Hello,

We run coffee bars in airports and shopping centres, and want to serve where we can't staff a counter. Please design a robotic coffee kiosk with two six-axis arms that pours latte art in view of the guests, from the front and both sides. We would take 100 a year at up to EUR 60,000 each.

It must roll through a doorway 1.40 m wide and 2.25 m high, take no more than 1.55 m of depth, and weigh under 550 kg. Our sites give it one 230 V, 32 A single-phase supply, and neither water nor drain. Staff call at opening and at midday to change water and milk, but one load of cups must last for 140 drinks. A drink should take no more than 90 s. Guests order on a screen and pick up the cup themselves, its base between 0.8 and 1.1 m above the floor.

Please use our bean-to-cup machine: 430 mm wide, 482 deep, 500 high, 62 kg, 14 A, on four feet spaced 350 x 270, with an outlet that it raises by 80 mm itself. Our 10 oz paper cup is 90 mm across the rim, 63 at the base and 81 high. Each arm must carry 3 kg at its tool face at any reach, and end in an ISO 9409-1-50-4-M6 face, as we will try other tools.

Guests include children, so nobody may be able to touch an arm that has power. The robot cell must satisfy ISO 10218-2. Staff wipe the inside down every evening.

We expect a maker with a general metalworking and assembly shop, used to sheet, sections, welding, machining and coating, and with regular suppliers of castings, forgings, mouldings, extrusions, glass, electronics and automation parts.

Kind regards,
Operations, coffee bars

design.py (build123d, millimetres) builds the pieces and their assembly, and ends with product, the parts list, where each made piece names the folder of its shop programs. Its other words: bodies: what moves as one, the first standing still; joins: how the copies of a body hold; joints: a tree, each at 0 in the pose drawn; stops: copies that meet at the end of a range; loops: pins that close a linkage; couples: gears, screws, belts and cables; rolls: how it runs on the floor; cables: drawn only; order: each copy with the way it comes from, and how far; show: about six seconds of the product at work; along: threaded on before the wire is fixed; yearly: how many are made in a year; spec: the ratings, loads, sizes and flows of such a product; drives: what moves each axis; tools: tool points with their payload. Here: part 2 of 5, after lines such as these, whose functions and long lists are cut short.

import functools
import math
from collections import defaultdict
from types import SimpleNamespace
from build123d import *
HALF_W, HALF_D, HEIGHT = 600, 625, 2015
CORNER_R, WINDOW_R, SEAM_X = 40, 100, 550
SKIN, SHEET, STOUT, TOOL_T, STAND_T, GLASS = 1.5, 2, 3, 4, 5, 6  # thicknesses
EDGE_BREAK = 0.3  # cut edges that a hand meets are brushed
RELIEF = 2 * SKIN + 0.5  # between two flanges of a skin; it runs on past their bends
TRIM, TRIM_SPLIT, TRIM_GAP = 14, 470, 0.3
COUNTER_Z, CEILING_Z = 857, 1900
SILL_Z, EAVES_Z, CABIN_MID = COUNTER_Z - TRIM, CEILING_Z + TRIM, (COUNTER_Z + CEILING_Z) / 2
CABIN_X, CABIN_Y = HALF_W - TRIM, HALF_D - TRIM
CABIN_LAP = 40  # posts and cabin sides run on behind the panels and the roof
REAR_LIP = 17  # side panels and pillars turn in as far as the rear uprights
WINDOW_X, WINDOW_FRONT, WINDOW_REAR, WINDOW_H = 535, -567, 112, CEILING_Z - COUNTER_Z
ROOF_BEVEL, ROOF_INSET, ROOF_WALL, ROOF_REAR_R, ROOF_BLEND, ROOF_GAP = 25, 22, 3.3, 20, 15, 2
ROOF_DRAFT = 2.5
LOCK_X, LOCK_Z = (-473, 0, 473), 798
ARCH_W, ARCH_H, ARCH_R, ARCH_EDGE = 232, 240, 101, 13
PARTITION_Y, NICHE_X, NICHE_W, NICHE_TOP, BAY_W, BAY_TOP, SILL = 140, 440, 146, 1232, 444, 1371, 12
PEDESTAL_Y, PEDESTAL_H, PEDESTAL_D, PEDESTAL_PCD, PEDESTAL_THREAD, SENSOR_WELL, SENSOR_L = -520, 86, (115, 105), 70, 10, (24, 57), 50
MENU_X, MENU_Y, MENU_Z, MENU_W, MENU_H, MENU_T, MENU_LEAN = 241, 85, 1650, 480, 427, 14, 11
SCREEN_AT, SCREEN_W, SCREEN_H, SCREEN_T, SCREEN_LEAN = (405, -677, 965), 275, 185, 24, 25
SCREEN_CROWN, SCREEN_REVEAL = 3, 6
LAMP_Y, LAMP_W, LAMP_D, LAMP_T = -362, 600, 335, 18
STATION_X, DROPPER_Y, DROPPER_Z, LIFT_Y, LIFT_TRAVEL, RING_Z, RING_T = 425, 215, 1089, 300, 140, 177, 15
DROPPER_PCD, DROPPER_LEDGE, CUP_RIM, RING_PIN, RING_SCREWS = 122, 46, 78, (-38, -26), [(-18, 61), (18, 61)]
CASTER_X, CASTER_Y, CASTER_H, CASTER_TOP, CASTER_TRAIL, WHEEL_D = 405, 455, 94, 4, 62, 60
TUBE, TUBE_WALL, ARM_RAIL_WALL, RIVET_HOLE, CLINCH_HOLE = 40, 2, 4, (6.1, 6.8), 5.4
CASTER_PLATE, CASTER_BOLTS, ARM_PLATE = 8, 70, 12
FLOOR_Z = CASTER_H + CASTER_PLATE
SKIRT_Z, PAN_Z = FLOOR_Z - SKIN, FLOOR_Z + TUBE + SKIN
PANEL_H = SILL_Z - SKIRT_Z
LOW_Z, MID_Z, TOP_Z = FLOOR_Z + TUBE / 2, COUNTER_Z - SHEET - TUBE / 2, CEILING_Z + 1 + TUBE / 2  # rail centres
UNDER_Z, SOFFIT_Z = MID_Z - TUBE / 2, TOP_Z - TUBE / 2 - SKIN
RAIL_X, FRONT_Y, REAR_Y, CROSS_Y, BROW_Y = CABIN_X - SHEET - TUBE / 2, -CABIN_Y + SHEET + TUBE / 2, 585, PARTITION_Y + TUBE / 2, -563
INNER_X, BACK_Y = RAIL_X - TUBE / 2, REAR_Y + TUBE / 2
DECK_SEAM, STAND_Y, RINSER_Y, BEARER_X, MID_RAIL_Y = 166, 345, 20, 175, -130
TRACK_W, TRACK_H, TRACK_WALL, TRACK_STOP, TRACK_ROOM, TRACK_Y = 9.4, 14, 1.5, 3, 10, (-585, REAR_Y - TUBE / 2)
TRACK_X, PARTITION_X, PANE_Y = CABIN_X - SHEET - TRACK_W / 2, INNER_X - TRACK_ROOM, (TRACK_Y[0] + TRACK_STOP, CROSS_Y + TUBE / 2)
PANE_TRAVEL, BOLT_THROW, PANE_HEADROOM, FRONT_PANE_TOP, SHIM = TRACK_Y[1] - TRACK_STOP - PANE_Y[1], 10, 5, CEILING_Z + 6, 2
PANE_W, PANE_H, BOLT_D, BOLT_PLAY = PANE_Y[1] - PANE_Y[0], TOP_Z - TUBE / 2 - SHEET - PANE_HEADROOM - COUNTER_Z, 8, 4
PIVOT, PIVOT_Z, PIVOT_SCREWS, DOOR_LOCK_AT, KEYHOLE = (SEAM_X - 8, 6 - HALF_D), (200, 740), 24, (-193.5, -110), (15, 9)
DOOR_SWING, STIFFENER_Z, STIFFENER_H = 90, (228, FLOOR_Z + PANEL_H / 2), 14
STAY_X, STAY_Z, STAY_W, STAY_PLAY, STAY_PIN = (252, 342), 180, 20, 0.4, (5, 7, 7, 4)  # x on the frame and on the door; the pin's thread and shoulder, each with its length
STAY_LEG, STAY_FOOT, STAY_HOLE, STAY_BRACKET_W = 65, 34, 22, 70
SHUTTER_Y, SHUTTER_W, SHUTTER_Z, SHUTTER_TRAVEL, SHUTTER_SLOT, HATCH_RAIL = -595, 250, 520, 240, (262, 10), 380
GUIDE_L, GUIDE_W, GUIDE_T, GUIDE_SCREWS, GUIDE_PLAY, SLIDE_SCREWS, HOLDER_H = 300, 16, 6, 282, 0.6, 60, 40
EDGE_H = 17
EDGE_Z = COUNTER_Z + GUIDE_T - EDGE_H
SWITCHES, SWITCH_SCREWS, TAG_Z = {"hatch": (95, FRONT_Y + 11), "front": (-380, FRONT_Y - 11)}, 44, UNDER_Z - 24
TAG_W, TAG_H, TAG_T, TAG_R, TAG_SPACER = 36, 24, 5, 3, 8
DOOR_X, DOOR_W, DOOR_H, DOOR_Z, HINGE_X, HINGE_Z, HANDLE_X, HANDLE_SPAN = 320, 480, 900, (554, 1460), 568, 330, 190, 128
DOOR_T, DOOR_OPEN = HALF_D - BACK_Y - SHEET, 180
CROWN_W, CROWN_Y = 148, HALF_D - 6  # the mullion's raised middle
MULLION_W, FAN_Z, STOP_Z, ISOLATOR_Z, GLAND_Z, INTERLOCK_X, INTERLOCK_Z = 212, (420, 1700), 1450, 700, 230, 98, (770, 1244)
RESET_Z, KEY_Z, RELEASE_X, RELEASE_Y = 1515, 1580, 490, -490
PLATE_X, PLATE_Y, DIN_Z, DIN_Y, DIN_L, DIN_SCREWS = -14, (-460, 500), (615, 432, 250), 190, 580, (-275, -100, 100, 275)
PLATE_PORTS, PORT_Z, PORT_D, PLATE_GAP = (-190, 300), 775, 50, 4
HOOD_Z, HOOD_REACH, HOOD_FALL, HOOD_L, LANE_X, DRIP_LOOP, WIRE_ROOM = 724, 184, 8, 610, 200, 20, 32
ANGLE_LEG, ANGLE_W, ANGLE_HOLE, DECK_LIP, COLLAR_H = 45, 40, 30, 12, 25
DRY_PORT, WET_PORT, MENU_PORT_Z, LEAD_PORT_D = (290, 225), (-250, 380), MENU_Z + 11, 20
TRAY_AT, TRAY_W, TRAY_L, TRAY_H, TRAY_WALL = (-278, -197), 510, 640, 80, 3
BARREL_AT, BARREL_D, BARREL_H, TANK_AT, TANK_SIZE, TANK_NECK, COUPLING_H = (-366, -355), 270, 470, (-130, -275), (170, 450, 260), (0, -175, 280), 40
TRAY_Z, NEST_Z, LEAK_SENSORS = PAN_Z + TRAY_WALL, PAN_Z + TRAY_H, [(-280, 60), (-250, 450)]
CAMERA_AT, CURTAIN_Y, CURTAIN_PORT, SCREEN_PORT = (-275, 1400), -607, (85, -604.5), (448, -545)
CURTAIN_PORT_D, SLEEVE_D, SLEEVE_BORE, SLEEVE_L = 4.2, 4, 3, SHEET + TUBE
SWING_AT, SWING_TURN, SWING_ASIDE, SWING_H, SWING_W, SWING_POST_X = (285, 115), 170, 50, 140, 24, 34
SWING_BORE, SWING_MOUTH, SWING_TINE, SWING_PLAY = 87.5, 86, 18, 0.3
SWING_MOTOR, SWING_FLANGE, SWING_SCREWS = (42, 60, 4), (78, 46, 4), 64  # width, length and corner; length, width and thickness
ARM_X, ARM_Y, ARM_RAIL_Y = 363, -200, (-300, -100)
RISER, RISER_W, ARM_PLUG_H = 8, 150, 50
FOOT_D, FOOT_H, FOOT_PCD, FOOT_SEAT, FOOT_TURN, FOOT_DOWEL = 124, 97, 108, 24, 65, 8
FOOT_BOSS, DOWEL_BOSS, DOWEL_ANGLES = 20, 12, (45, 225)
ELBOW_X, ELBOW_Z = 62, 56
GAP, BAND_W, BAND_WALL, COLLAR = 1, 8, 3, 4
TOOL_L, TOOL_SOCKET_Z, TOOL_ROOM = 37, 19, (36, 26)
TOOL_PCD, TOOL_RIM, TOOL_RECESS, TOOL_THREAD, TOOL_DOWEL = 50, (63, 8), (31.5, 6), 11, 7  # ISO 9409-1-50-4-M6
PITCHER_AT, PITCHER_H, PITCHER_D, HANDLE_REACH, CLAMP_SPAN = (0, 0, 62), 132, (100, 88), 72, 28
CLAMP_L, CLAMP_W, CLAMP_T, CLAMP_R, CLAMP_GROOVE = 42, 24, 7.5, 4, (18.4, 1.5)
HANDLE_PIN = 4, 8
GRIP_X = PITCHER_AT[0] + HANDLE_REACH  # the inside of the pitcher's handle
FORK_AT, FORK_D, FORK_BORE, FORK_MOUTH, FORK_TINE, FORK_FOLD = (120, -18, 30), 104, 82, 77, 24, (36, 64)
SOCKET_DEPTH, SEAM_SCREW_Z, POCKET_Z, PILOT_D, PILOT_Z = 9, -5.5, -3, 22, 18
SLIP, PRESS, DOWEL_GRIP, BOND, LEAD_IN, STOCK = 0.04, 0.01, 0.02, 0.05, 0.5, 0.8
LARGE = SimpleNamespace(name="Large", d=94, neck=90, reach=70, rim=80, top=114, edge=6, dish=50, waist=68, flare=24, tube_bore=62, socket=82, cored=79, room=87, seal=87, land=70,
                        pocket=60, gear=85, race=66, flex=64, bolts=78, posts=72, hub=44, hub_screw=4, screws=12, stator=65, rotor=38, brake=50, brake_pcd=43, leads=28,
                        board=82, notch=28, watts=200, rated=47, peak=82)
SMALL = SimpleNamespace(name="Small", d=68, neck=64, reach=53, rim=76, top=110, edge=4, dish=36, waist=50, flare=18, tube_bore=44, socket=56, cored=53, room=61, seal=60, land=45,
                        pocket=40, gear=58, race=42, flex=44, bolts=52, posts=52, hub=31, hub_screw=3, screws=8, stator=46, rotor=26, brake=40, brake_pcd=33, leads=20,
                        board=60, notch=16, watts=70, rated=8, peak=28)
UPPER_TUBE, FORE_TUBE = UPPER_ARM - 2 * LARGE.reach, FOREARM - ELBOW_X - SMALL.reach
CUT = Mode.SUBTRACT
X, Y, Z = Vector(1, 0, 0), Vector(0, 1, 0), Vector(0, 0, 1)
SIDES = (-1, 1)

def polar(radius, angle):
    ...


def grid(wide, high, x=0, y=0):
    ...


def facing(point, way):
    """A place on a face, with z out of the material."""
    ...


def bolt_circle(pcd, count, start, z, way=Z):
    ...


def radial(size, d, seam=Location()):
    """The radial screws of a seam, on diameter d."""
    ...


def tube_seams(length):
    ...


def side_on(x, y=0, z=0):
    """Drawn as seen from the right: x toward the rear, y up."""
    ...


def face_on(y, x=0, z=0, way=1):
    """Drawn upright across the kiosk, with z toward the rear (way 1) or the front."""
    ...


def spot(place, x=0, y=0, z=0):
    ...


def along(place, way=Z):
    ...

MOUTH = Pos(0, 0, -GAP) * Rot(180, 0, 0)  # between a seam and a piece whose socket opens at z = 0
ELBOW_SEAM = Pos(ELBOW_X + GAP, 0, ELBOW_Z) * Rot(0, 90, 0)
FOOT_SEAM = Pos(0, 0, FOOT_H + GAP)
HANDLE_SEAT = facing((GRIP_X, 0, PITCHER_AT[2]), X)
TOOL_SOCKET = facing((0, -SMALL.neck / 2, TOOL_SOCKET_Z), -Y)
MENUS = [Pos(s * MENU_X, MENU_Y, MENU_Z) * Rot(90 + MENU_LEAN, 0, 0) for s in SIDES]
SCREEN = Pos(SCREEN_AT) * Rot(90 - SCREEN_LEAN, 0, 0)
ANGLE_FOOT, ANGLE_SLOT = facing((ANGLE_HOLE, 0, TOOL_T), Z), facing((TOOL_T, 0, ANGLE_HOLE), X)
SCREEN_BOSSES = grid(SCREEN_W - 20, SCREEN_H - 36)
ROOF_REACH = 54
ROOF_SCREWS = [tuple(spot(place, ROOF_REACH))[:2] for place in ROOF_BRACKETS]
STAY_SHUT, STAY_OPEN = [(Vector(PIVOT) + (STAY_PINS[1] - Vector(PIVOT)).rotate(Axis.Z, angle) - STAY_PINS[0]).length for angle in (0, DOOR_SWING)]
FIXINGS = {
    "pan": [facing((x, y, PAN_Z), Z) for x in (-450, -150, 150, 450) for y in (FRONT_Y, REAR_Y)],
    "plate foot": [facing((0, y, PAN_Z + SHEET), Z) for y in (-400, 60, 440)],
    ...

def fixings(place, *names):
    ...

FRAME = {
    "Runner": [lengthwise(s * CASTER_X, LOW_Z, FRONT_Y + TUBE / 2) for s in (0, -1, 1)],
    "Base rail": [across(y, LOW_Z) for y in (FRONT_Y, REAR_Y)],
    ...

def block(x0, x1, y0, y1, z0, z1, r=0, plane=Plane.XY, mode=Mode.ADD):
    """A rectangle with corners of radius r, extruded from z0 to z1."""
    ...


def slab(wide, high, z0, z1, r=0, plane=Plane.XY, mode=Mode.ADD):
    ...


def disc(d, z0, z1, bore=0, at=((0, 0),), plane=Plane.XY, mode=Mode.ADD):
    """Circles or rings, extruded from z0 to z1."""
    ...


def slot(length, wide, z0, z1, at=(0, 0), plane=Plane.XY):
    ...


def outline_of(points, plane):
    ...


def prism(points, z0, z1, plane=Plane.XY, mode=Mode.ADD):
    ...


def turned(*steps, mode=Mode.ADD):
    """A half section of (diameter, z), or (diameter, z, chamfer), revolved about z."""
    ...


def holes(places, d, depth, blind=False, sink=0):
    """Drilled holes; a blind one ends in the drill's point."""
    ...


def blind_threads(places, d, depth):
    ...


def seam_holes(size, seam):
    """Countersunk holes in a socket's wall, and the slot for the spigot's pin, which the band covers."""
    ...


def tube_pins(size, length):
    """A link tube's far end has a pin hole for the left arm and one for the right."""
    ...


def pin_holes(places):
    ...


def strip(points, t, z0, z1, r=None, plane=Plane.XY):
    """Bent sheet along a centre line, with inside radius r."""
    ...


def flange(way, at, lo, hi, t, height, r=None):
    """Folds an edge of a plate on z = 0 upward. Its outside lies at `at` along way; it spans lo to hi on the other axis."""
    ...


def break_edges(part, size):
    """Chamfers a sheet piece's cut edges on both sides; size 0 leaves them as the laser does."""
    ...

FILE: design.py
# ---------------------------------------------------------------- Links
def foot_room(stock=0):
    with BuildPart() as part:
        turned((0, -5), (FOOT_D - 11, -5), (FOOT_D - 11, 10), (LARGE.cored + 5, FOOT_H - 18), (LARGE.cored, FOOT_H - 14), (LARGE.cored, FOOT_H - SOCKET_DEPTH + stock),
               (0, FOOT_H - SOCKET_DEPTH + stock))
        disc(FOOT_BOSS, -5, FOOT_H, at=[polar(FOOT_PCD / 2, 90 * k) for k in range(4)], mode=CUT)
        disc(DOWEL_BOSS, -5, FOOT_H, at=[polar(FOOT_PCD / 2, a) for a in DOWEL_ANGLES], mode=CUT)
    return part.part


def foot_outside(stock=0):
    """A cone with four wells for its bolts."""
    with BuildPart() as part:
        turned((0, -stock), (FOOT_D, -stock), (FOOT_D, 10), (LARGE.d, FOOT_H - 13), (LARGE.d, FOOT_H - BAND_W - 0.5), (LARGE.neck, FOOT_H - BAND_W - 0.5),
               (LARGE.neck, FOOT_H + stock), (0, FOOT_H + stock))
        disc(LARGE.socket - 2 * stock, FOOT_H - SOCKET_DEPTH + stock, FOOT_H + stock, mode=CUT)
        holes(bolt_circle(FOOT_PCD, 4, 0, FOOT_H), 11.5, FOOT_H - FOOT_SEAT)
    return part.part


def make_arm_foot():
    with BuildPart() as part:
        add(foot_outside())
        add(foot_room(), mode=CUT)
        chamfer(part.faces().sort_by(Axis.Z)[-1].inner_wires()[0].edges(), LEAD_IN)
        holes(bolt_circle(FOOT_PCD, 4, 0, 0, -Z), 6.6, FOOT_SEAT)
        holes(bolt_circle(FOOT_PCD, 2, 45, 0, -Z), 5.2, FOOT_DOWEL, blind=True)
        seam_holes(LARGE, FOOT_SEAM)
    return part.part


def link_tube(size, length):
    """A waisted tube that flares to a collar and a spigot at each end."""
    collar, waist, spigot, land, flare = size.neck / 2, size.waist / 2, size.socket - SLIP, COLLAR, size.flare
    with BuildPart() as part:
        with BuildSketch(Plane.XZ):
            with BuildLine():
                shoulder = TangentArc((collar, land), (collar - (collar - waist) / 3, land + flare / 3), tangent=(0, 1))
                TangentArc(shoulder @ 1, (waist, land + flare), tangent=shoulder % 1)
                Polyline((waist, land + flare), (waist, length / 2), (size.tube_bore / 2, length / 2), (size.tube_bore / 2, 0), (collar, 0), (collar, land))
            make_face()
        revolve(axis=Axis.Z)
        turned((size.tube_bore, 0), (size.tube_bore, 0.5 - SOCKET_DEPTH, LEAD_IN), (spigot, 0.5 - SOCKET_DEPTH, LEAD_IN), (spigot, 0))
        mirror(about=Plane.XY.offset(length / 2))
        for seam in tube_seams(length):
            holes(radial(size, size.socket, seam), 3, 12)
        pin_holes(tube_pins(size, length))
    return part.part


def make_upper_arm_tube():
    return link_tube(LARGE, UPPER_TUBE)


def make_forearm_tube():
    return link_tube(SMALL, FORE_TUBE)


def elbow_bend(wall=0):
    """Circles that turn a quarter round and shrink from the large neck to the small one."""
    start, end, sections = SOCKET_DEPTH + 3, ELBOW_X - SOCKET_DEPTH - 2, []
    for angle in range(0, 91, 15):
        c, s = polar(1, angle)
        inner, outer = [Vector(end - (end - k * LARGE.neck / 2) * c, 0, start + (ELBOW_Z - k * SMALL.neck / 2 - start) * s) for k in (1, -1)]
        plane = Plane((inner + outer) / 2, x_dir=inner - outer, z_dir=(inner - outer).cross(Y))
        sections.append(Wire.make_circle((inner - outer).length / 2 - wall, plane))
    return Solid.make_loft(sections), start, end


def elbow_rooms(stock=0):
    """The elbow's hollow, as reached from each of its two mouths."""
    bend, start, end = elbow_bend(4)
    with BuildPart() as large:
        add(bend)
        disc(LARGE.cored, 0, 100, mode=Mode.INTERSECT)
        disc(LARGE.cored, 0, start)
        disc(LARGE.socket - 2 * stock, -30, SOCKET_DEPTH - stock)
    with BuildPart() as small:
        add(bend)
        disc(SMALL.cored, 10, 100, at=[(0, ELBOW_Z)], plane=Plane.YZ, mode=Mode.INTERSECT)
        disc(SMALL.cored, end, ELBOW_X, at=[(0, ELBOW_Z)], plane=Plane.YZ)
        disc(SMALL.socket - 2 * stock, ELBOW_X - SOCKET_DEPTH + stock, ELBOW_X + 30, at=[(0, ELBOW_Z)], plane=Plane.YZ)
    return large.part, small.part


def elbow_outside(stock=0):
    bend, start, end = elbow_bend()
    with BuildPart() as part:
        add(bend)
        disc(LARGE.neck, -stock, start)
        disc(SMALL.neck, end, ELBOW_X + stock, plane=Plane((0, 0, ELBOW_Z), x_dir=-Z, z_dir=X))
    return part.part


def make_elbow():
    with BuildPart() as part:
        add(elbow_outside())
        for room in elbow_rooms():
            add(room, mode=CUT)
        mouths = part.faces().sort_by(Axis.Z)[0], part.faces().sort_by(Axis.X)[-1]
        chamfer([edge for mouth in mouths for edge in mouth.inner_wires()[0].edges()], LEAD_IN)
        seam_holes(LARGE, MOUTH)
        seam_holes(SMALL, ELBOW_SEAM)
    return part.part


def make_tool_flange():
    """Face to ISO 9409-1-50-4-M6, with its rim turned to 63 h8."""
    (rim, high), (recess, depth) = TOOL_RIM, TOOL_RECESS
    with BuildPart() as part:
        turned((0, TOOL_ROOM[1]), TOOL_ROOM, (TOOL_ROOM[0], SOCKET_DEPTH), (SMALL.socket, SOCKET_DEPTH), (SMALL.socket, 0, LEAD_IN), (SMALL.neck, 0),
               (SMALL.neck, TOOL_L - high), (rim, TOOL_L - high), (rim, TOOL_L, 1.5), (recess, TOOL_L, LEAD_IN), (recess, TOOL_L - depth), (0, TOOL_L - depth))
        blind_threads(bolt_circle(TOOL_PCD, 4, 45, TOOL_L), 6, TOOL_THREAD)
        holes(bolt_circle(TOOL_PCD, 1, 90, TOOL_L), 6, TOOL_DOWEL, blind=True)
        holes([TOOL_SOCKET], 8, 16)
        seam_holes(SMALL, MOUTH)
    return part.part


def make_tool_socket():
    with BuildPart() as part:
        turned((0, -15), (8, -15), (8, 0), (11, 0), (11, 3, 0.5), (0, 3))
    return part.part


# ---------------------------------------------------------------- Tools
def tool_plate():
    """Mates with ISO 9409-1-50-4-M6."""
    disc(SMALL.neck + 2, 0, TOOL_T)
    holes(bolt_circle(TOOL_PCD, 4, 45, TOOL_T), 6.6, TOOL_T)
    holes(bolt_circle(TOOL_PCD, 1, 90, TOOL_T), 6 - DOWEL_GRIP, TOOL_T)


def make_pitcher_bracket():
    """Its tongue passes through the pitcher's handle, and has a pin that sets the pitcher's height."""
    with BuildPart() as part:
        strip([(0, TOOL_T / 2), (GRIP_X - TOOL_T / 2, TOOL_T / 2), (GRIP_X - TOOL_T / 2, PITCHER_AT[2] + 21)], TOOL_T, -12, 12, plane=Plane.XZ)
        tool_plate()
        holes([facing((GRIP_X, 0, PITCHER_AT[2] + s * CLAMP_SPAN / 2), X) for s in SIDES], 4, TOOL_T)
        holes([HANDLE_SEAT], HANDLE_PIN[0] - DOWEL_GRIP, TOOL_T)
    return part.part


def make_handle_clamp():
    """Its groove is shallower than the handle is thick, so that the two thumb screws squeeze it."""
    with BuildPart() as part:
        slab(CLAMP_L, CLAMP_W, 0, CLAMP_T, CLAMP_R)
        slab(CLAMP_GROOVE[0], CLAMP_W, 0, CLAMP_GROOVE[1], mode=CUT)
        holes(bolt_circle(CLAMP_SPAN, 2, 0, CLAMP_T), 4.5, CLAMP_T)
        holes([facing((0, 0, 0), -Z)], 4.5, HANDLE_PIN[1] - TOOL_T, blind=True)  # clears the pin
    return part.part


def make_pitcher():
    """Stands on z = 0, with the spout toward -x and a strap handle toward +x."""
    (foot, mouth), wall = PITCHER_D, 0.8
    with BuildPart() as part:
        turned((0, 0), (foot, 0), (mouth, PITCHER_H), (0, PITCHER_H))
        fillet(part.edges().sort_by(Axis.Z)[0], 5)
        strip([(40, 104), (HANDLE_REACH + 1, 104), (HANDLE_REACH + 1, 30), (40, 30)], 2, -9, 9, 6, Plane.XZ)
        holes([facing((HANDLE_REACH, 0, PITCHER_H / 2), -X)], HANDLE_PIN[0] + 0.1, 2)  # for the bracket's pin
        for inset, mode in ((0, Mode.ADD), (1.2, CUT)):
            spout = [outline_of([(inset - tip, 0), (-38, inset - half), (-38, half - inset)], Plane.XY.offset(z)) for tip, half, z in ((44, 5, 94), (62, 21, PITCHER_H))]
            loft(spout, ruled=True, mode=mode)
        turned((0, wall), (foot - 2 * wall, wall, 4), (mouth - 2 * wall, PITCHER_H), (0, PITCHER_H), mode=CUT)
    return part.part


def fork_tines(part, level, bore, mouth, tine):
    """A ring for a paper cup, open toward the plane's x."""
    disc(FORK_D, 0, TOOL_T, plane=level)
    disc(bore, 0, TOOL_T, plane=level, mode=CUT)
    block(0, FORK_D, -mouth / 2, mouth / 2, 0, TOOL_T, plane=level, mode=CUT)
    block(tine, FORK_D, -FORK_D, FORK_D, 0, TOOL_T, plane=level, mode=CUT)
    fillet(part.edges().filter_by(Axis(level.origin, level.z_dir)).group_by(Axis(level.origin, level.x_dir))[-1], 2)


def make_cup_fork():
    """The left arm's tool. It slides round a cup low down and lifts it by its taper; closing past its middle, it holds it tilted for the pour"""
    (x, y, z), (near, far) = FORK_AT, FORK_FOLD
    level = Plane((x, y + TOOL_T / 2, z), x_dir=X, z_dir=-Y)
    with BuildPart() as part:
        strip([(-y, TOOL_T / 2), (y, TOOL_T / 2), (y, z + 18)], TOOL_T, near, far, plane=Plane.YZ)
        block(0, near, y + 2 * TOOL_T, -y, 0, TOOL_T)
        block(near - x, 0, -18, 18, 0, TOOL_T, plane=level)
        fork_tines(part, level, FORK_BORE, FORK_MOUTH, FORK_TINE)
        tool_plate()
    return part.part


def make_paper_cup():
    with BuildPart() as part:
        turned((0, 4), (62, 4), (62, 0), (63, 0), (87, CUP_RIM), (90, CUP_RIM), (90, CUP_RIM + 3), (86, CUP_RIM + 3), (63.4, 5), (0, 5))
    return part.part


# ---------------------------------------------------------------- Frame
def member_wall(name):
    return ARM_RAIL_WALL if name == "Arm rail" else TUBE_WALL


def landings(length, place):
    """Where fixings land on one tube, in the tube's own coordinates."""
    for seat in fixings(place, *FIXINGS):
        way = along(seat)
        lift = seat.position.dot(way) - TUBE / 2
        at = seat.position - way * lift
        if abs(way.X) < 0.1 and 0 < lift < 9 and abs(at.X) < length / 2 and max(abs(at.Y), abs(at.Z)) < TUBE / 2 + 0.1:
            yield facing(at, way)


def member_holes(name):
    """A tube has the holes of all its copies."""
    return list({tuple(round(v) for v in at.position): at for tube in FRAME[name] for at in landings(*tube)}.values())


def member(name, open_ends=False):
    """A thick wall is tapped M4; a thin one takes rivet nuts. Ends that no weld closes are deburred inside and out."""
    length, wall = FRAME[name][0][0], member_wall(name)
    with BuildPart() as part:
        with BuildSketch(Plane.YZ):
            RectangleRounded(TUBE, TUBE, wall + 1)
            RectangleRounded(TUBE - 2 * wall, TUBE - 2 * wall, 1, mode=CUT)
        extrude(amount=length / 2, both=True)
        if open_ends:
            chamfer(part.faces().filter_by(Axis.X).edges(), EDGE_BREAK)
        d, sink = RIVET_HOLE if wall == TUBE_WALL else (4, 0)
        if places := member_holes(name):
            holes(places, d, wall + 1, sink=sink)
    return part.part


def make_caster_plate():
    with BuildPart() as part:
        slab(100, 100, 0, CASTER_PLATE, 6)
        disc(8, 0, CASTER_PLATE, at=grid(CASTER_BOLTS, CASTER_BOLTS), mode=CUT)
    return part.part


def foot_pattern(t, bolt, dowel, x=0, y=0):
    """Bolts, dowels and the cable way under an arm."""
    holes([Pos(x, y) * p for p in bolt_circle(FOOT_PCD, 4, FOOT_TURN, t)], bolt, t)
    holes([Pos(x, y) * p for p in bolt_circle(FOOT_PCD, 2, FOOT_TURN + 45, t)], dowel, t)
    disc(30, 0, t, at=[(x, y)], mode=CUT)


def make_arm_plate():
    span = ARM_RAIL_Y[1] - ARM_RAIL_Y[0] - TUBE
    with BuildPart() as part:
        slab(span, span, 0, ARM_PLATE, 2)
        foot_pattern(ARM_PLATE, 6, 5 - DOWEL_GRIP)
    return part.part


def make_arm_riser():
    with BuildPart() as part:
        slab(RISER_W, RISER_W, 0, RISER, 8)
        foot_pattern(RISER, 7, 5.2)
    return part.part


def make_floor_pan(edge_break=EDGE_BREAK):
    edge = INNER_X - 1
    with BuildPart() as part:
        block(2 * SKIN - edge, edge - 2 * SKIN, FRONT_Y + 65, BACK_Y - 3, 0, SKIN)
        block(TUBE + 4 - edge, edge - TUBE - 4, FRONT_Y - 14, 0, 0, SKIN, 3)
        for s in SIDES:
            flange(s * X, edge, FRONT_Y + 65, BACK_Y - 3, SKIN, 20)
        with BuildSketch(Plane((200, DIN_Y, 0))):  # air inlet of the dry bay
            with GridLocations(0, 20, 1, 24):
                SlotOverall(200, 8)
        extrude(amount=SKIN, mode=CUT)
        holes(fixings(Pos(0, 0, PAN_Z - SKIN), "pan", "plate foot", "controllers"), 5, 5)
        holes(fixings(Pos(0, 0, PAN_Z - SKIN), "fridge angles"), CLINCH_HOLE, 6)
        break_edges(part, edge_break)
    return part.part


ELECTRICAL_PLATE = side_on(PLATE_X - SHEET, 0, PAN_Z)


def make_electrical_plate():
    """Carries the switchgear and parts the dry bay from the wet one."""
    high = UNDER_Z - PLATE_GAP - PAN_Z
    with BuildPart() as part:
        block(*PLATE_Y, 2 * SHEET, high - 2 * SHEET, 0, SHEET)
        flange(-Y, 0, *PLATE_Y, SHEET, 30)
        flange(Y, high, *PLATE_Y, SHEET, 30)
        holes(fixings(ELECTRICAL_PLATE, "plate foot"), 5, SHEET)
        holes(fixings(ELECTRICAL_PLATE, "rails", "hood", "plate slots"), CLINCH_HOLE, 7)
        disc(PORT_D, 0, SHEET, at=[(y, PORT_Z - PAN_Z) for y in PLATE_PORTS], mode=CUT)
    return part.part


HOOD = Pos(PLATE_X, DIN_Y, HOOD_Z)


def make_drip_hood():
    """Sheds what drips from the rinser or the deck clear of the switchgear."""
    with BuildPart() as part:
        strip([(SKIN / 2, 20), (SKIN / 2, 0), (HOOD_REACH, -HOOD_FALL)], SKIN, -HOOD_L / 2, HOOD_L / 2, plane=Plane.XZ)
        holes(fixings(HOOD, "hood"), 5, SKIN)
    return part.part

def make_fixing_angle():
    """Its slot takes up 4 either way."""
    with BuildPart() as part:
        strip([(ANGLE_LEG, TOOL_T / 2), (TOOL_T / 2, TOOL_T / 2), (TOOL_T / 2, ANGLE_LEG)], TOOL_T, -ANGLE_W / 2, ANGLE_W / 2, plane=Plane.XZ)
        holes([ANGLE_FOOT], 5, TOOL_T)
        slot(12.5, 4.5, 0, TOOL_T, plane=Plane((0, 0, ANGLE_HOLE), x_dir=Z, z_dir=X))
    return part.part


def anchor_holes(place, name):
    """The tapped holes of a unit that stands between fixing angles."""
    return [seat * Pos(0, 0, -TOOL_T) for seat in fixings(place, f"{name} slots")]


NEST = Pos(*TRAY_AT, NEST_Z) * Rot(180, 0, 0)


def make_barrel_nest():
    """Stands on two legs in the spill tray. It keeps barrel and tank in place, and the pump above the water."""
    half_w, half_l = [v / 2 - TRAY_WALL - 2 for v in (TRAY_W, TRAY_L)]
    barrel, tank, sensor = [spot(NEST.inverse(), *at) for at in (BARREL_AT, TANK_AT, LEAK_SENSORS[0])]
    with BuildPart() as part:
        slab(2 * half_w - 4 * SHEET, 2 * half_l - 4 * SHEET, 0, SHEET)
        for s in SIDES:
            flange(s * X, half_w, 8 - half_l, half_l - 8, SHEET, NEST_Z - TRAY_Z)
            flange(s * Y, half_l, 8 - half_w, half_w - 8, SHEET, 25)
        disc(BARREL_D + 6, 0, SHEET, at=[(barrel.X, barrel.Y)], mode=CUT)
        slab(TANK_SIZE[0] + 6, TANK_SIZE[1] + 6, 0, SHEET, 20, Plane((tank.X, tank.Y, 0)), CUT)
        disc(80, 0, SHEET, at=[(sensor.X, sensor.Y)], mode=CUT)
        holes(fixings(NEST, "pump"), CLINCH_HOLE, 5)
    return part.part


# ---------------------------------------------------------------- Counter and cabin
DECK = Pos(0, 0, COUNTER_Z - SHEET)


def cabin_plan(rear, t):
    """A sheet that fills the cabin's round front corners and lies between the panes' tracks."""
    edge, front = CABIN_X - SHEET - 0.5, SHEET + 0.5 - CABIN_Y
    with BuildPart() as part:
        block(-edge, edge, front, 0, 0, t, CORNER_R - TRIM)
        block(-edge, edge, TRACK_Y[0] - 0.5, 0, 0, t, mode=CUT)
        block(TRACK_ROOM - edge, edge - TRACK_ROOM, TRACK_Y[0] - 0.5, rear, 0, t)
    return part.part


def make_counter():
    with BuildPart() as part:
        add(cabin_plan(PARTITION_Y - 1, SHEET))
        block(1 - PARTITION_X, PARTITION_X - 1, 0, DECK_SEAM, 0, SHEET)
        for s in SIDES:
            foot_pattern(SHEET, 7, 6, s * ARM_X, ARM_Y)
        block(-101, 101, RINSER_Y - 56, RINSER_Y + 56, 0, SHEET, 12, mode=CUT)
        holes([Pos(0, PEDESTAL_Y) * p for p in bolt_circle(PEDESTAL_PCD, 3, 90, SHEET)], 4.5, SHEET)
        disc(LEAD_PORT_D, 0, SHEET, at=[(0, PEDESTAL_Y), SCREEN_PORT], mode=CUT)
        disc(CURTAIN_PORT_D, 0, SHEET, at=[CURTAIN_PORT], mode=CUT)
        disc(22.5, 0, SHEET, at=[(s * RELEASE_X, RELEASE_Y) for s in SIDES], mode=CUT)
        slot(*SHUTTER_SLOT, 0, SHEET, (0, SHUTTER_Y))
        holes(fixings(DECK, "counter", "partition foot", "screen stand") + fixings(DECK, "guides")[:2], 5, 8)
        slab(*[SWING_MOTOR[0] + SWING_PLAY] * 2, 0, SHEET, SWING_MOTOR[2], Plane(Pos(*SWING_AT)), CUT)
        holes(fixings(DECK, "rinser", "swing"), CLINCH_HOLE, 6)
    return part.part


def make_rear_deck():
    """Carries the coffee machine and the cup stations. A lip keeps a spill from the mains inlet behind it"""
    with BuildPart() as part:
        block(1 - INNER_X, INNER_X - 1, DECK_SEAM + 0.5, BACK_Y - 1 - 2 * SHEET, 0, SHEET)
        flange(Y, BACK_Y - 1, 1 - INNER_X, INNER_X - 1, SHEET, SHEET + DECK_LIP)
        for s in SIDES:
            block(s * STATION_X - 23, s * STATION_X + 23, LIFT_Y - 23, LIFT_Y + 23, 0, SHEET, 2, mode=CUT)
            block(*sorted((s * (PARTITION_X - 1), s * HALF_W)), 0, CROSS_Y + TUBE / 2 + 1, 0, SHEET, 1, mode=CUT)
        disc(PORT_D, 0, SHEET, at=[DRY_PORT, WET_PORT], mode=CUT)
        holes(fixings(DECK, "deck"), 5, 6)
        holes(fixings(DECK, "lifts", "stands", "machine angles"), CLINCH_HOLE, 8)
    return part.part


PARTITION = face_on(PARTITION_Y, 0, COUNTER_Z)


def make_partition():
    """The cabin's back wall, with a bay for the coffee machine and an arched niche for each cup station."""
    half, high = PARTITION_X - SHIM, CEILING_Z - COUNTER_Z - SHIM
    with BuildPart() as part:
        block(2 * SKIN - half, half - 2 * SKIN, 2 * SKIN, high, 0, SKIN)
        for s in SIDES:
            flange(s * X, half, 3 * SKIN, high, SKIN, 32)
            spring = NICHE_TOP - NICHE_W / 2 - COUNTER_Z
            block(s * NICHE_X - NICHE_W / 2, s * NICHE_X + NICHE_W / 2, SILL, spring, 0, SKIN, mode=CUT)
            disc(NICHE_W, 0, SKIN, at=[(s * NICHE_X, spring)], mode=CUT)
        flange(-Y, 0, 3 * SKIN - half, half - 3 * SKIN, SKIN, 24)
        block(-BAY_W / 2, BAY_W / 2, SILL, BAY_TOP - COUNTER_Z, 0, SKIN, 2, mode=CUT)
        disc(LEAD_PORT_D, 0, SKIN, at=[(s * MENU_X, MENU_PORT_Z - COUNTER_Z) for s in SIDES], mode=CUT)
        disc(8, 0, SKIN, at=[(-CAMERA_AT[0], CAMERA_AT[1] - COUNTER_Z)], mode=CUT)
        holes(fixings(PARTITION, "partition foot", "partition sides", "menus"), 5, SKIN)
    return part.part


def make_partition_shim():
    """Picked to fill what the welded frame leaves beside the partition"""
    with BuildPart() as part:
        disc(16, 0, SHIM, 4.3)
    return part.part


CEILING = Pos(0, 0, SOFFIT_Z)
LAMP_SCREWS = grid(LAMP_W - 100, LAMP_D - 100)


def make_ceiling():
    with BuildPart() as part:
        add(cabin_plan(PARTITION_Y - 0.5, SKIN))
        block(-HALF_W, HALF_W, -HALF_D, SHEET + GLASS + 2 - CABIN_Y, 0, SKIN, mode=CUT)  # the front pane runs on past it
        disc(4.5, 0, SKIN, at=[(x, LAMP_Y + y) for x, y in LAMP_SCREWS], mode=CUT)
        disc(LEAD_PORT_D, 0, SKIN, at=[(0, LAMP_Y)], mode=CUT)
        holes(fixings(CEILING, "ceiling"), 5, SKIN)
    return part.part


POST = Pos(-CABIN_X, -CABIN_Y, CABIN_MID)


def make_corner_post(edge_break=EDGE_BREAK):
    """A rounded angle whose ears form the round corners of two windows."""
    front, side, half = CABIN_X - WINDOW_X, CABIN_Y + WINDOW_FRONT, WINDOW_H / 2
    with BuildPart() as part:
        strip([(front + WINDOW_R + 5, SHEET / 2), (SHEET / 2, SHEET / 2), (SHEET / 2, side + WINDOW_R + 5)], SHEET, -half - CABIN_LAP, half + CABIN_LAP, CORNER_R - TRIM - SHEET)
        block(front, 500, -half, half, -SHEET, 0, WINDOW_R, Plane.XZ, CUT)
        block(side, 500, -half, half, 0, SHEET, WINDOW_R, Plane.YZ, CUT)
        holes(fixings(POST, "posts")[:4], 5, SHEET)
        break_edges(part, edge_break)
    return part.part


CABIN_SIDE = side_on(-CABIN_X, 0, CABIN_MID)


def make_cabin_side(edge_break=EDGE_BREAK):
    half = WINDOW_H / 2
    with BuildPart() as part:
        block(WINDOW_REAR, BACK_Y, -half - CABIN_LAP, half + CABIN_LAP, 0, SHEET)
        block(WINDOW_REAR, HALF_D - SKIN, -half, half, 0, SHEET)
        holes(fixings(CABIN_SIDE, "cabin sides")[:4], 5, SHEET)
        break_edges(part, edge_break)
    return part.part


def make_rear_pillar(edge_break=EDGE_BREAK):
    """The narrow strip behind the trim, flush with the side panel and the roof."""
    half = WINDOW_H / 2 + TRIM
    with BuildPart() as part:
        block(CABIN_Y - 72, HALF_D - 2 * SKIN, 0.3 - half, half - 0.3, 0, SKIN)
        block(0, CABIN_Y + 0.3, -half, half, 0, SKIN, WINDOW_R, mode=CUT)
        flange(X, HALF_D, 0.3 - half, half - 0.3, SKIN, REAR_LIP)
        break_edges(part, edge_break)
    return part.part


def make_front_pane():
    cut = ARCH_W / 2 - ARCH_EDGE + 2
    with BuildPart() as part:
        block(-556, 556, 0, FRONT_PANE_TOP - COUNTER_Z, 0, GLASS)
        block(-cut, cut, -ARCH_R, ARCH_H - ARCH_EDGE + 2, 0, GLASS, ARCH_R - ARCH_EDGE + 2, mode=CUT)
        block(-SCREEN_AT[0] - 52, -SCREEN_AT[0] + 40, -8, 8, 0, GLASS, GLASS, mode=CUT)  # for the screen's stand and lead
    return part.part


def make_side_pane():
    """Slides back behind the cabin side, for cleaning and for work on the arms."""
    with BuildPart() as part:
        block(*PANE_Y, 0, PANE_H, 0, GLASS)
    return part.part


def make_pane_track():
    """A channel with a stop at each end"""
    half = TRACK_W / 2
    with BuildPart() as part:
        block(-half, half, *TRACK_Y, 0, TRACK_H)
        block(TRACK_WALL - half, half - TRACK_WALL, TRACK_Y[0] + TRACK_STOP, TRACK_Y[1] - TRACK_STOP, SHEET, TRACK_H, mode=CUT)
    return part.part


def make_track_pile():
    """Fills the room over a side pane, and yields to the glass's tolerance"""
    with BuildPart() as part:
        block(-GLASS / 2, GLASS / 2, PANE_Y[0] + 1, TRACK_Y[1] - TRACK_STOP - 1, SHEET, SHEET + PANE_HEADROOM - 0.2)
    return part.part


BOLT_AXIS = Plane((0, 0, BOLT_PLAY + BOLT_D / 2), x_dir=Y, z_dir=X)


def make_pane_bolt_case():
    """On the cabin upright, behind an interlocked rear door"""
    with BuildPart() as part:
        slab(34, 24, 0, 16, 2)
        disc(BOLT_D + 0.1, -17, 17, plane=BOLT_AXIS, mode=CUT)
        disc(11, 2 - BOLT_THROW, 6, plane=BOLT_AXIS, mode=CUT)
    return part.part


def make_pane_bolt():
    """Stands behind the shut pane, with play for the scatter of glass and frame; the corner post laps the pane by 15. Its detent holds it shot or drawn"""
    with BuildPart() as part:
        for d, start, end in ((BOLT_D, -19, 28), (10.8, 2, 6), (14, -36, -19)):
            disc(d, start, end, plane=BOLT_AXIS)
        chamfer(part.edges().sort_by(Axis.X)[-1], 1.5)
    return part.part


def make_arch_edging():
    half = ARCH_W / 2
    with BuildPart() as part:
        block(-half, half, 0, ARCH_H, 0, STOUT)
        fillet(part.edges().filter_by(Axis.Z).group_by(Axis.Y)[-1], ARCH_R)
        block(ARCH_EDGE - half, half - ARCH_EDGE, -ARCH_R, ARCH_H - ARCH_EDGE, 0, STOUT, ARCH_R - ARCH_EDGE, mode=CUT)
    return part.part


def make_shutter():
    """Shuts the arch from inside whenever the arms have power. Drawn open, sunk under the counter"""
    with BuildPart() as part:
        block(-SHUTTER_W / 2, SHUTTER_W / 2, SHUTTER_Z, EDGE_Z, 0, GLASS, 2)
    return part.part


def make_safety_edge():
    """A hollow switching strip on the shutter's top. It trips after 2 mm and gives 12; only it passes the arch's crown, not the glass"""
    with BuildPart() as part:
        block(-SHUTTER_W / 2, SHUTTER_W / 2, -GLASS / 2, GLASS / 2, 0, EDGE_H)
        fillet(part.edges().filter_by(Axis.X).group_by(Axis.Z)[-1], 2.5)
        block(1 - GLASS / 2, GLASS / 2 - 1, 3, EDGE_H - 2, -SHUTTER_W / 2, SHUTTER_W / 2, 1.5, Plane.YZ, CUT)
    return part.part


def make_shutter_guide():
    """One lies on the counter and one under its rail"""
    with BuildPart() as part:
        slab(GUIDE_L, GUIDE_W, 0, GUIDE_T)
        slab(SHUTTER_W + 2 * STOUT, GLASS + GUIDE_PLAY, 0, GUIDE_T, STOUT, mode=CUT)
        holes(bolt_circle(GUIDE_SCREWS, 2, 0, GUIDE_T), 4.5, GUIDE_T)
    return part.part


def slide_way(z0, z1, play=0, mode=Mode.ADD):
    prism([(-6 - play, 0), (-9 - play, -8 - play), (9 + play, -8 - play), (6 + play, 0)], z0, z1, mode=mode)


def make_shutter_slide():
    """Hangs behind the hatch rail, with its motor at the bottom"""
    top = SHUTTER_Z + HOLDER_H + SHUTTER_TRAVEL
    with BuildPart() as part:
        block(-20, 20, 0, 20, SHUTTER_Z, UNDER_Z)
        block(-21, 21, -22, 20, SHUTTER_Z - 90, SHUTTER_Z, 4)
        block(-20, 20, -14, 0, top, top + 8)
        slide_way(SHUTTER_Z, top)
        block(-40, 40, 0, TOOL_T, UNDER_Z, MID_Z + 15)
        holes(fixings(Pos(0, FRONT_Y + TUBE / 2), "slide"), 4.5, TOOL_T)
    return part.part


def make_shutter_carriage():
    with BuildPart() as part:
        block(-30, 30, SHUTTER_Y + GLASS / 2 - FRONT_Y - TUBE / 2, -0.5, SHUTTER_Z, SHUTTER_Z + HOLDER_H)
        slide_way(SHUTTER_Z, SHUTTER_Z + HOLDER_H, 0.05, CUT)
    return part.part


def make_guard_switch():
    with BuildPart() as part:
        slab(SWITCH_SCREWS + 12, 14, 0, STOUT, 3)
        slab(26, 13, STOUT, 38, 2)
        holes(bolt_circle(SWITCH_SCREWS, 2, 0, STOUT), 4.5, STOUT)
    return part.part


def make_guard_tag():
    with BuildPart() as part:
        slab(TAG_W, TAG_H, 0, TAG_T, TAG_R)
    return part.part


def make_tag_spacer():
    """Bonded inside the front panel with acrylic adhesive. It keeps the door's tag off the steel, which would damp its coil, and brings it within 4 of its switch"""
    with BuildPart() as part:
        slab(TAG_W, TAG_H, 0, TAG_SPACER, TAG_R)
    return part.part


def make_trim_run():
    """Runs round the front, once along the counter and once under the roof."""
    x, y = HALF_W - TRIM / 2, TRIM / 2 - HALF_D
    with BuildPart() as part:
        strip([(-x, TRIM_SPLIT), (-x, y), (x, y), (x, TRIM_SPLIT)], TRIM, 0, TRIM, CORNER_R - TRIM)
    return part.part


def make_trim_bow():
    """Links the two runs down the rear of a side."""
    reach, half = CABIN_Y - TRIM / 2 - TRIM_SPLIT, (WINDOW_H + TRIM) / 2
    with BuildPart() as part:
        strip([(TRIM_GAP, -half), (reach, -half), (reach, half), (TRIM_GAP, half)], TRIM, 0, TRIM, WINDOW_R - TRIM)
    return part.part


def roof_form(wall=0, below=0):
    """The roof's outside, or with a wall its inside, run on below its rim."""
    high, slope = HEIGHT - EAVES_Z, math.tan(math.radians(ROOF_DRAFT))
    levels = [(-below, wall - below * slope), (high - ROOF_BEVEL - 0.36 * wall, wall + (high - ROOF_BEVEL) * slope), (high - wall, ROOF_INSET + 0.48 * wall)]
    with BuildPart() as part:
        for z, inset in levels:
            with BuildSketch(Plane.XY.offset(z)) as plan:
                Rectangle(2 * (HALF_W - inset), 2 * (HALF_D - inset))
                fillet(plan.vertices().group_by(Axis.Y)[0], CORNER_R - inset)
                fillet(plan.vertices().group_by(Axis.Y)[-1], ROOF_REAR_R - wall)
        loft(ruled=True)
        fillet([e for e in part.edges() if min((e @ 0).Z, (e @ 1).Z) > ROOF_BLEND], ROOF_BLEND - wall)
    return part.part


def make_roof_cap():
    with BuildPart() as part:
        add(roof_form(below=-ROOF_GAP))
        add(roof_form(ROOF_WALL, 1), mode=CUT)
        holes([Pos(x, y, HEIGHT - EAVES_Z) for x, y in ROOF_SCREWS], 5.5, 5)
    return part.part


def make_roof_bracket():
    """Stands on a roof rail and reaches in under the cap"""
    high = HEIGHT - ROOF_WALL - TOP_Z - TUBE / 2
    with BuildPart() as part:
        strip([(-14, SHEET / 2), (26, SHEET / 2), (26, high - SHEET / 2), (ROOF_REACH + 14, high - SHEET / 2)], SHEET, -20, 20, plane=Plane.XZ)
        holes([Pos(0, 0, SHEET)], 5, SHEET)
        holes([Pos(ROOF_REACH, 0, high)], CLINCH_HOLE, SHEET)
    return part.part


# ---------------------------------------------------------------- Lower skins and rear
SIDE_PANEL = side_on(-HALF_W, 0, SKIRT_Z)


def make_left_side_panel(edge_break=EDGE_BREAK):
    """Wraps round the front corner as far as the front panel's seam."""
    start, end = CORNER_R - HALF_D, HALF_D - 2 * SKIN
    with BuildPart() as part:
        block(start, HALF_D - RELIEF, RELIEF, PANEL_H - RELIEF, 0, SKIN)
        block(start, start + 4, 0, PANEL_H, 0, SKIN)
        flange(-X, HALF_D, 0, PANEL_H, SKIN, HALF_W - SEAM_X, CORNER_R - SKIN)
        flange(-Y, 0, start + 6, end - SKIN, SKIN, TRIM - 0.5)
        flange(Y, PANEL_H, start + 6, end - SKIN, SKIN, TRIM - 0.5)
        flange(X, HALF_D, 3 * SKIN, PANEL_H - 3 * SKIN, SKIN, REAR_LIP)
        break_edges(part, edge_break)
    return part.part


def make_right_side_panel(edge_break=EDGE_BREAK):
    with BuildPart() as part:
        add(make_left_side_panel(edge_break))
        mirror(about=Plane.YZ, mode=Mode.REPLACE)
    return part.part


def make_panel_cleat():
    """Spot-welded inside a side panel, screwed under the counter rail or onto the base rail"""
    reach = HALF_W - SKIN - RAIL_X - SHEET / 2
    with BuildPart() as part:
        strip([(-12, -SHEET / 2), (reach, -SHEET / 2), (reach, -36)], SHEET, -25, 25, plane=Plane.XZ)
        holes([Location()], 5, SHEET)
    return part.part


FRONT_PANEL = face_on(-HALF_D, 0, FLOOR_Z)


def make_front_panel(edge_break=EDGE_BREAK):
    """A door on two hidden hinges at its right edge, for changing the water."""
    half, high = SEAM_X - 1.5, SILL_Z - FLOOR_Z - 1
    with BuildPart() as part:
        block(RELIEF - half, half - RELIEF, RELIEF, high - RELIEF, 0, SKIN)
        for s in SIDES:
            flange(s * X, half, 3 * SKIN, high - 3 * SKIN, SKIN, 9)
        flange(Y, high, 8 - half, half - 8, SKIN, TRIM - 2)
        flange(-Y, 0, 8 - half, half - 8, SKIN, TRIM - 2)
        with BuildSketch():
            with Locations(*[(x, LOCK_Z - FLOOR_Z) for x in LOCK_X]):
                SlotOverall(*KEYHOLE, rotation=90)
        extrude(amount=SKIN, mode=CUT)
        break_edges(part, edge_break)
    return part.part


def make_pivot_frame_leaf():
    """Two knuckles on a pin, on a cranked leaf that is screwed to the side of the front upright"""
    x, y = INNER_X - PIVOT[0], FRONT_Y + TUBE - PIVOT[1]
    with BuildPart() as part:
        prism([(-10, -2), (-4, -2), (-4, 12), (x + STOUT, 12), (x + STOUT, y + 15), (x, y + 15), (x, y - 21), (-10, 18)], -20, 20)
        for z0, z1 in ((-20, -10), (10, 20)):
            disc(7.8, z0, z1)
            block(-5, 0, -2, 3, z0, z1)
        disc(5, -10, 10)
        holes(fixings(Pos(*PIVOT, PIVOT_Z[0]), "pivots")[:2], 5, STOUT)
    return part.part


def make_pivot_door_leaf():
    """It has no stop: the stay ends the door's swing"""
    with BuildPart() as part:
        disc(7.8, -9.9, 9.9)
        block(-3, 3, -4.5, 0, -9.9, 9.9)
        disc(5.1, -10, 10, mode=CUT)
    return part.part


def make_door_stay():
    """Turns on the door's pin. The end of its slot meets the frame's pin when the door is open, on a lever of 170 about the hinges"""
    wide, near, far = STAY_PIN[2] + STAY_PLAY, STAY_SHUT - 10, STAY_OPEN + STAY_PIN[2] / 2
    with BuildPart() as part:
        with BuildSketch():
            with Locations((far / 2, 0)):
                SlotCenterToCenter(far, STAY_W)
        extrude(amount=STOUT)
        disc(wide, 0, STOUT, mode=CUT)
        slot(far - near, wide, 0, STOUT, ((near + far) / 2, 0))
    return part.part


def make_stay_bracket():
    """One is welded to the base rail, one to the door's lower stiffener"""
    with BuildPart() as part:
        strip([(STAY_FOOT, TOOL_T / 2), (TOOL_T / 2, TOOL_T / 2), (TOOL_T / 2, STAY_LEG)], TOOL_T, -STAY_BRACKET_W / 2, STAY_BRACKET_W / 2, plane=Plane.XZ)
        holes([Pos(STAY_HOLE, 0, TOOL_T)], STAY_PIN[0], TOOL_T)
    return part.part


def make_stay_pin():
    """DIN 923, M5 x 4"""
    d, thread, shoulder, high = STAY_PIN
    with BuildPart() as part:
        turned((0, -thread), (d, -thread, 0.6), (d, 0), (shoulder, 0), (shoulder, high), (11, high), (11, high + 2.7, 0.5), (0, high + 2.7))
        slab(12, 1.2, high + 1.4, high + 2.7, mode=CUT)
    return part.part


def make_lock_keeper():
    """Welded to the hatch rail for the middle lock, which ends short of the shutter"""
    with BuildPart() as part:
        block(15, 45, -12, 37, 0, STOUT, 3)
    return part.part


def make_panel_stiffener():
    """A top hat bonded across the inside of the front panel"""
    low, high = SKIN / 2, STIFFENER_H
    with BuildPart() as part:
        strip([(-40, low), (-20, low), (-20, high), (20, high), (20, low), (40, low)], SKIN, -490, 490, plane=Plane.YZ)
    return part.part


PANEL_GRIP, MIDDLE_GRIP, DOOR_GRIP = HALF_D - SKIN + FRONT_Y + TUBE / 2, HALF_D - SKIN + FRONT_Y - TUBE / 2, HALF_D - SKIN - BACK_Y


def lock_body(grip):
    """Spot-welded behind a keyhole; a pocket lets the cam turn a quarter"""
    with BuildPart() as part:
        slab(44, 26, 0, 2, 3)
        disc(24, 2, grip - 0.2)
        disc(12.1, 0, grip, mode=CUT)
        block(-1.5, 8, -1.5, 8, 3.9, 8.1, mode=CUT)
    return part.part


def lock_cam(grip):
    """Its tongue stands behind the hatch rail, its keeper or the mullion"""
    with BuildPart() as part:
        disc(12, 0.2, grip + 3)
        block(-1.5, 1.5, 0, 7.7, 4, 8)
        block(-9, 9, -10, 28, grip + 0.1, grip + 3, 4)
        slab(3, 9, 0, 3.5, mode=CUT)
    return part.part


MULLION = face_on(CROWN_Y, 0, 0, -1)
FAN_SCREWS = grid(105, 105)
INTERLOCKS = [(s * INTERLOCK_X, z) for s in SIDES for z in INTERLOCK_Z]
INTERLOCK_SCREWS = [(x, z + s * 22) for x, z in INTERLOCKS for s in SIDES]


def make_mullion(edge_break=EDGE_BREAK):
    """A top hat between the rear doors, with fans, mains inlet, isolator, stop and reset buttons and service switch; their leads run inside it"""
    deep = CROWN_Y - BACK_Y
    half = [((CROWN_W - SHEET) / 2, SHEET / 2), ((CROWN_W - SHEET) / 2, deep - SHEET / 2), (MULLION_W / 2, deep - SHEET / 2)]
    with BuildPart() as part:
        strip([(-x, z) for x, z in reversed(half)] + half, SHEET, -TOP_Z - 15, -FLOOR_Z, plane=Plane.XZ)
        with BuildSketch():
            with Locations(*[(0, z) for z in FAN_Z]):
                with GridLocations(0, 9, 1, 11):
                    SlotOverall(90, 6)
        extrude(amount=SHEET, mode=CUT)
        disc(22.5, 0, SHEET, at=[(0, z) for z in (KEY_Z, RESET_Z, STOP_Z, ISOLATOR_Z)], mode=CUT)
        disc(25.5, 0, SHEET, at=[(0, GLAND_Z)], mode=CUT)
        disc(4.5, 0, deep, at=[(x, z + y) for z in FAN_Z for x, y in FAN_SCREWS] + INTERLOCK_SCREWS, mode=CUT)
        disc(8, 0, deep, at=INTERLOCKS, mode=CUT)
        holes(fixings(MULLION, "mullion"), 5, SHEET)
        break_edges(part, edge_break)
    return part.part


def make_rear_door(edge_break=EDGE_BREAK):
    """A vented tray that serves all four openings"""
    w, h = DOOR_W / 2, DOOR_H / 2
    with BuildPart() as part:
        slab(DOOR_W - 2 * RELIEF, DOOR_H - 2 * RELIEF, 0, SKIN)
        for s in SIDES:
            flange(s * X, w, 3 * SKIN - h, h - 3 * SKIN, SKIN, DOOR_T)
            flange(s * Y, h, 3 * SKIN - w, w - 3 * SKIN, SKIN, DOOR_T)
        for y in (150 - h, h - 150):
            with BuildSketch(Plane((0, y, 0))):
                with GridLocations(150, 18, 2, 5):
                    SlotOverall(120, 7)
            extrude(amount=SKIN, mode=CUT)
        disc(4.5, 0, SKIN, at=[(-HANDLE_X, s * HANDLE_SPAN / 2) for s in SIDES], mode=CUT)
        with BuildSketch(Plane((*DOOR_LOCK_AT, 0))):
            SlotOverall(*KEYHOLE)
        extrude(amount=SKIN, mode=CUT)
        break_edges(part, edge_break)
    return part.part


def make_hinge_frame_leaf():
    """Two knuckles on a pin. It has no stop: the open door lies on the cabinet's rear corner"""
    with BuildPart() as part:
        for z0, z1 in ((-40, -15), (15, 40)):
            disc(12, z0, z1)
            block(-6, 6, BACK_Y - HALF_D, 0, z0, z1)
        disc(6, -15, 15)
        block(-6, 6, BACK_Y - HALF_D, BACK_Y - HALF_D + STOUT, -60, 60)
        holes([facing((0, BACK_Y - HALF_D + STOUT, s * 52), Y) for s in SIDES], 5, STOUT)
    return part.part


def make_hinge_door_leaf():
    with BuildPart() as part:
        disc(12, -14.9, 14.9)
        block(DOOR_X + DOOR_W / 2 - HINGE_X, 0, -6, 0, -14.9, 14.9)
        block(DOOR_X + DOOR_W / 2 - HINGE_X, -5, -14, 0, -14.9, 14.9)
        disc(6.1, -15, 15, mode=CUT)
    return part.part


def make_door_handle():
    half = HANDLE_SPAN / 2
    with BuildPart() as part:
        strip([(-half, 0), (-half, 30), (half, 30), (half, 0)], 10, -5, 5, 6, Plane.YZ)
        disc(4, 0, 12, at=[(0, -half), (0, half)], mode=CUT)
    return part.part


def make_door_interlock():
    with BuildPart() as part:
        slab(12, 60, 0, DOOR_T - SKIN - STOUT, 2)
        disc(4, 0, 11, at=[(0, -22), (0, 22)], mode=CUT)
    return part.part


def make_interlock_actuator():
    with BuildPart() as part:
        slab(16, 60, 0, STOUT, 2)
    return part.part


# ---------------------------------------------------------------- Casters
SWIVEL_Z = CASTER_H - CASTER_TOP


def make_caster_top():
    with BuildPart() as part:
        slab(90, 90, SWIVEL_Z, CASTER_H, 8)
        turned((0, SWIVEL_Z), (30, SWIVEL_Z), (30, SWIVEL_Z - 4), (44, SWIVEL_Z - 4), (44, SWIVEL_Z - 8), (0, SWIVEL_Z - 8))
        disc(9, SWIVEL_Z, CASTER_H, at=grid(CASTER_BOLTS, CASTER_BOLTS), mode=CUT)
    return part.part


def make_caster_fork():
    """Swivel body with the wheel's fork. Its levelling foot, which is screwed down in use, is drawn raised and as one with it"""
    axle = (-CASTER_TRAIL, WHEEL_D / 2)
    with BuildPart() as part:
        disc(68, 76, SWIVEL_Z - 0.05)
        prism([(-26, 80), (-67, 68), (-76, 30), (-68, 19), (-50, 19), (-22, 50), (-22, 74), (26, 74), (26, 80)], -21, 21, Plane.YZ)  # its shoulder slopes away under the bolts
        disc(WHEEL_D + 10, -14.1, 14.1, at=[axle], plane=Plane.YZ, mode=CUT)
        disc(10, -21, 21, at=[axle], plane=Plane.YZ)
        for x in (-26, 21):
            disc(18, x, x + 5, at=[axle], plane=Plane.YZ)
        for d, z0, z1 in ((54, 16, 46), (24, 46, 76), (40, 56, 63)):
            disc(d, z0, z1, at=[(0, 14)])
        turned((0, CASTER_H), (30.1, CASTER_H), (30.1, SWIVEL_Z - 3.95), (44.1, SWIVEL_Z - 3.95), (44.1, SWIVEL_Z - 8.05), (0, SWIVEL_Z - 8.05), mode=CUT)
    return part.part


def make_caster_wheel():
    with BuildPart() as part:
        disc(WHEEL_D, -14, 14)
        fillet(part.edges().filter_by(GeomType.CIRCLE), 3)
        disc(10.1, -14, 14, mode=CUT)
    return part.part


# ---------------------------------------------------------------- Displays, lamp, pedestal
def make_menu_panel():
    with BuildPart() as part:
        slab(MENU_W, MENU_H, -MENU_T, 0, 12)
        block(14 - MENU_W / 2, MENU_W / 2 - 14, 14 - MENU_H / 2, MENU_H / 2 - 38, -1, 0, mode=CUT)
        disc(4, -MENU_T, -4, at=grid(100, 100), mode=CUT)  # VESA 100
    return part.part


def make_menu_light():
    with BuildPart() as part:
        block(19 - MENU_W / 2, MENU_W / 2 - 19, MENU_H / 2 - 34, MENU_H / 2 - 6, 0, 4, 3)
    return part.part


MENU_BRACKET = side_on(MENU_X, PARTITION_Y, MENU_Z)


def make_menu_bracket():
    """A top hat with unequal legs, which tips the menu forward"""
    back = MENU_BRACKET.inverse() * MENUS[1] * Pos(0, 0, -MENU_T)
    top, bottom = [spot(back, 0, y, -SHEET / 2) for y in (70, -70)]
    wall = -SHEET / 2
    with BuildPart() as part:
        strip([(wall, top.Y + 28), (wall, top.Y), (top.X, top.Y), (bottom.X, bottom.Y), (wall, bottom.Y), (wall, bottom.Y - 28)], SHEET, -70, 70)
        holes([back * Pos(x, y) for x, y in grid(100, 100)], 4.5, SHEET)
        holes([back], 20, SHEET)
        holes(fixings(MENU_BRACKET, "menus")[4:], CLINCH_HOLE, 4)
    return part.part

def make_screen_housing():
    """A bezel with a crowned top edge; the display lies sunk in its window."""
    right, top = SCREEN_W / 2, SCREEN_H / 2
    with BuildPart() as part:
        with BuildSketch():
            with BuildLine():
                Polyline((-right, top), (-right, -top), (right, -top), (right, top))
                ThreePointArc((right, top), (0, top + SCREEN_CROWN), (-right, top))
            make_face()
            fillet(vertices(), 14)
        extrude(amount=SCREEN_T, dir=-Z)
        chamfer(part.faces().sort_by(Axis.Z)[-1].edges(), 2)
        slab(SCREEN_W - 6, SCREEN_H - 6, -SCREEN_T, -SCREEN_REVEAL, 11, mode=CUT)
        slab(230, 138, -SCREEN_REVEAL, 0, 2, mode=CUT)
        for x, y in SCREEN_BOSSES:
            block(x - 7.2, x + 7.2, y - 4, y + 4, -SCREEN_T, -SCREEN_REVEAL)
        disc(2.3, -SCREEN_T, 10 - SCREEN_T, at=SCREEN_BOSSES, mode=CUT)
    return part.part


def make_touchscreen():
    with BuildPart() as part:
        slab(238, 150, -SCREEN_T, -SCREEN_REVEAL - 0.4, 3)
        disc(4, -SCREEN_T, 10 - SCREEN_T, at=grid(75, 75), mode=CUT)  # VESA 75
    return part.part


def make_screen_stand():
    """The screen's back plate, with a leg that folds back under the pane onto the counter."""
    c, s = polar(1, SCREEN_LEAN)
    back = -SCREEN_T - STAND_T / 2
    knee = (COUNTER_Z + STAND_T / 2 - SCREEN_AT[2] - back * s) / c
    toe = spot(SCREEN.inverse(), SCREEN_AT[0], FRONT_Y + 14, COUNTER_Z + STAND_T / 2)
    with BuildPart() as part:
        slab(SCREEN_W - 4, SCREEN_H - 8, -SCREEN_T - STAND_T, -SCREEN_T, 12)
        strip([(0, back), (knee, back), (toe.Y, toe.Z)], STAND_T, -35, 35, plane=Plane.YZ)
        for d, at in ((4.5, grid(75, 75)), (3.4, SCREEN_BOSSES), (16, [(SCREEN_PORT[0] - SCREEN_AT[0], -60)])):
            disc(d, -SCREEN_T - STAND_T, -SCREEN_T, at=at, mode=CUT)
        holes(fixings(SCREEN, "screen stand"), 5, STAND_T)
    return part.part


def make_ceiling_lamp():
    with BuildPart() as part:
        slab(LAMP_W, LAMP_D, -LAMP_T, 0, 40)
        fillet(part.faces().sort_by(Axis.Z)[0].edges(), 4)
        disc(4, -11, 0, at=LAMP_SCREWS, mode=CUT)
    return part.part


def make_cup_pedestal():
    with BuildPart() as part:
        turned((0, 0), (PEDESTAL_D[0], 0), (PEDESTAL_D[1], PEDESTAL_H, 1), (0, PEDESTAL_H))
        blind_threads(bolt_circle(PEDESTAL_PCD, 3, 90, 0, -Z), 4, PEDESTAL_THREAD)
        holes([Pos(0, 0, PEDESTAL_H)], 12, PEDESTAL_H)  # M12 x 1 for the cup sensor
        holes([facing((0, 0, 0), -Z)], *SENSOR_WELL)
    return part.part


def make_cup_sensor():
    """Looks up at the cup's base from just under the pedestal's top"""
    with BuildPart() as part:
        turned((0, -SENSOR_L), (10, -SENSOR_L), (10, -36), (12, -36), (12, -0.5), (0, -0.5))
    return part.part


def make_light_curtain():
    """Lies in the arch's threshold and looks up in the plane of the front pane, so that a finger is seen before it reaches the shutter"""
    with BuildPart() as part:
        slab(ARCH_W - 2 * ARCH_EDGE - 2, 8, 0, GUIDE_T, 2)
    return part.part


def make_lead_sleeve():
    """Guards the light curtain's lead through counter and hatch rail"""
    with BuildPart() as part:
        disc(SLEEVE_D, -SLEEVE_L, 0, SLEEVE_BORE)
    return part.part


def make_camera():
    with BuildPart() as part:
        slab(36, 36, 0, 16, 3)
        disc(7, -SKIN, 0)
    return part.part


# ---------------------------------------------------------------- Coffee machine: x across, y back from its front, z up from the deck
FASCIA = Plane((0, 0, 323), x_dir=X, z_dir=(0, -145, 50))
